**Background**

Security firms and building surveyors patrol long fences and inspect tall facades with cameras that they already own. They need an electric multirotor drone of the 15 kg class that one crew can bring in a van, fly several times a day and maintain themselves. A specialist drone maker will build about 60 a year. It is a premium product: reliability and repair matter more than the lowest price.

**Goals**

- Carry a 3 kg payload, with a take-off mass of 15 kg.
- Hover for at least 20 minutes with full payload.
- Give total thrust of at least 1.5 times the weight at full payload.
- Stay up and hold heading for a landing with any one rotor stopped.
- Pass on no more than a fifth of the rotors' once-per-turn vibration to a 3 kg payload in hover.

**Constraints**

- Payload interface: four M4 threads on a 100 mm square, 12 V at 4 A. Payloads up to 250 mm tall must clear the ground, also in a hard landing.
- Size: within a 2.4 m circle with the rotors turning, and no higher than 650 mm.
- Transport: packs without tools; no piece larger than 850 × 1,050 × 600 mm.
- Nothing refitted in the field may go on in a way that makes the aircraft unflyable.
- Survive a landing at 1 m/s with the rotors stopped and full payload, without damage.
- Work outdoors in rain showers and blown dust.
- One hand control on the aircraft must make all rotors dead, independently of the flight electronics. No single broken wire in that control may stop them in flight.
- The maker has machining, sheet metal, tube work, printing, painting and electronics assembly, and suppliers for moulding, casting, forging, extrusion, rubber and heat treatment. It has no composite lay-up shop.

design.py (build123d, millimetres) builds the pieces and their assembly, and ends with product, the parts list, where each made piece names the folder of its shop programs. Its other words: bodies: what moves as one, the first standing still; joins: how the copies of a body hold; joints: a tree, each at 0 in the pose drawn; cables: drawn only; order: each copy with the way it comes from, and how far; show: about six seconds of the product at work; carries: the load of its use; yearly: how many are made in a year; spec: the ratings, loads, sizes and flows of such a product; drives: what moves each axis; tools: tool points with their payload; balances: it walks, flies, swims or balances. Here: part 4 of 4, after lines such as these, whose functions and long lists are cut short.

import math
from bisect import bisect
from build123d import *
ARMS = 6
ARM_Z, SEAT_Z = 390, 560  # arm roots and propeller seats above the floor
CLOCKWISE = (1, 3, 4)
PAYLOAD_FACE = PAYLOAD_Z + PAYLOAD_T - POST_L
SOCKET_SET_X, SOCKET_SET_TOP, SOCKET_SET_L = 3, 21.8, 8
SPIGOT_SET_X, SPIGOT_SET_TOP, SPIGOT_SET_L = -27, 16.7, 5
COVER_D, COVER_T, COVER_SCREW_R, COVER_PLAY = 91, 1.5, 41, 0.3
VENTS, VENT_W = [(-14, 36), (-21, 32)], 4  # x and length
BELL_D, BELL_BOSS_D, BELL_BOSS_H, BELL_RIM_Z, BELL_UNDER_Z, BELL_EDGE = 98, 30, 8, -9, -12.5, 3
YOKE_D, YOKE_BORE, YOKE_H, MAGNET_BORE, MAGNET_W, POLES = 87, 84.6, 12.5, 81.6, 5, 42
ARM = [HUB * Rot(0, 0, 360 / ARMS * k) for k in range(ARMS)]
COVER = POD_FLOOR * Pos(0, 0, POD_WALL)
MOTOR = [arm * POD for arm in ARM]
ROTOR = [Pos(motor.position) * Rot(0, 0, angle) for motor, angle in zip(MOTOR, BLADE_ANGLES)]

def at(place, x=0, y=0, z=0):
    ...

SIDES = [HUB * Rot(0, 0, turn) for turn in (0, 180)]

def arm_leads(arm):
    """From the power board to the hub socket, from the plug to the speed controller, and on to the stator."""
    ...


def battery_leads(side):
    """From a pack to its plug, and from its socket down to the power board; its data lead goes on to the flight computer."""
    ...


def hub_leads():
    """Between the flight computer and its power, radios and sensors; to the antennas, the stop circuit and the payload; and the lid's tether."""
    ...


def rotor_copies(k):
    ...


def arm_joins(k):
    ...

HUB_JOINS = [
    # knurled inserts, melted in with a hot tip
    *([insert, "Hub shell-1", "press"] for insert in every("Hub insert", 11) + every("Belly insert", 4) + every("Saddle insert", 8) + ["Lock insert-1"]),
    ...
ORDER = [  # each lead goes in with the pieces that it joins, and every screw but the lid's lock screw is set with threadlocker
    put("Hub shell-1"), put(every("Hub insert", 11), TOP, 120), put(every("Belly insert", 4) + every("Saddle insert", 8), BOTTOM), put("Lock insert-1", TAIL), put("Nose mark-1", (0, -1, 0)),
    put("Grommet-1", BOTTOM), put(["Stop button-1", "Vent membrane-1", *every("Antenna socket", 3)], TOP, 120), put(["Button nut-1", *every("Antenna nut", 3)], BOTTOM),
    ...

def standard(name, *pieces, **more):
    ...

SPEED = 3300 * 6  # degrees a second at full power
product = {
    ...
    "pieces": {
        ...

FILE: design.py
        **standard(f"ISO4026 M3x{SPIGOT_SET_L}", "Spigot set screw"),
        **standard(f"ISO4026 M3x{SOCKET_SET_L}", "Socket set screw"),
    },
    # collars and lid turn by hand for transport and service; they are locked in flight and count with the frame
    "bodies": {"frame": ["Hub shell-1"], **{f"rotor {k + 1}": rotor_copies(k) for k in range(ARMS)}},
    "joins": HUB_JOINS + [join for k in range(ARMS) for join in arm_joins(k)],
    "joints": [{"name": f"rotor {k + 1}", "type": "hinge", "on": "frame", "moves": f"rotor {k + 1}", "at": list(MOTOR[k].position), "axis": [0, 0, -1 if k in CLOCKWISE else 1]} for k in range(ARMS)],
    # direct drive at 0.095 N m an ampere: rated at 17 A in the phases, peak at 25 A; the propeller asks 0.8 N m in hover and 1.5 at full thrust
    "drives": [{"joint": f"rotor {n}", "by": [f"Stator-{n}", f"Magnet ring-{n}"], "rated": 1.6, "peak": 2.4, "speed": SPEED, "brake": False} for n in range(1, ARMS + 1)],
    "tools": [{"on": "Payload plate-1", "at": [0, 0, ARM_Z + PAYLOAD_FACE], "payload_kg": 3}],
    # 44.4 V, 31 A in hover, 90 A at full thrust, 150 A peak: two fused packs in series, each by its AS150U plug (the isolator) and 8 AWG leads to the power board and its shunts.
    # The flight computer reads the current, the whole voltage and that of the lower pack from the board, and cells and temperature by each pack's data lead; no pack cuts off in flight.
    # 44.4 V, 15 A an arm (25 A peak): 30 A fuse, XT60 outlet, 14 AWG pair, coupling contacts, XT60 inlet of the speed controller; MR60 and 16 AWG to the three phases.
    # Each controller cuts every pulse at 25 A in its shunt, holds 3300 rpm at most, and cuts back by two thermistors: on its bridge, and by a GH pair in the winding.
    # The motors have no brake or encoder: each controller reads the back-EMF and brakes electrically, and makes 12 V and 3.3 V for itself and its lamp.
    # 12 V twice, each from a fused converter of its own on the power board: 4 A by XT30 for the payload lead, and 0.25 A for the video radio.
    # 5 V, 2 A, twice, each from a fused converter on the power board: flight computer, and through it telemetry radio, control receiver and satellite receiver.
    # Each radio has a coaxial lead to its antenna under the belly, outside the metal plates and the packs.
    # Each five-core arm lead has the command (two-way DShot, which returns speed, current and temperature), ground, the lamp's line and two run lines, either of which keeps the controller live.
    # Stop: the latching button has two break contacts, each in a closed 4 mA loop of its own from a 5 V rail, by a plug of its own. With both loops open the power board lets go
    # of the run lines, past the flight computer, and all six bridges lose their gate drivers' supply in 0.04 s. One loop that breaks in flight stops nothing, and calls for a landing.
    # Each run line has its own diode and resistor, so a short or a leak in one stays there. The flight computer reads both loops, and by DShot each controller's gate supply and both its run lines.
    # The packs are plugged in with the button pressed: the flight computer arms only when it has seen both loops open and all gate supplies off, then all on with every run line live, and the pilot asks by radio.
    # The control receiver goes to the flight computer alone. The pilot's stop ends the command on the ground, and in the air only by a second, guarded switch;
    # a receiver that restarts or loses its link starts the return to the landing place.
    # The leads of flight computer and radios plug into sockets in their cases; these are not drawn
    "cables": [*(cable for arm in ARM for cable in arm_leads(arm)), *(cable for side in SIDES for cable in battery_leads(side)), *hub_leads()],
    "order": ORDER,
    "show": [{"move": {f"rotor {n}": angle for n in range(1, ARMS + 1)}, "seconds": seconds, "steady": True} for angle, seconds in ((180, 1), (720, 1.5), (2520, 2.5), (2880, 1))],
    "carries": [{"on": ["Payload plate-1"], "newtons": 30}],
    "spec": {"grams": 12000,
             "volts": 44.4, "mates": [["Payload plate-1", "holes 100"]],
             # cooling air: in through the pod's cover, over the controller, through the stator and out under the bell's rim
             "flows": [{"of": "air", "in": list(at(MOTOR[0] * COVER, VENTS[0][0], 0, -COVER_T / 2)), "out": list(at(ROTOR[0], YOKE_D / 2, 0, BELL_UNDER_Z))}],
             "loads": [{"on": "Motor base-1", "newtons": 50, "way": [0, 0, 1]},  # one rotor at full thrust
                       {"on": "Payload plate-1", "newtons": 220, "way": [0, 0, -1]},  # the payload in a landing at 1 m/s with the motors cut, which is 7.5 g
                       {"on": "Hub shell-1", "newtons": 1060, "way": [0, 0, -1]}]},  # what that landing adds to the aircraft's own weight
}
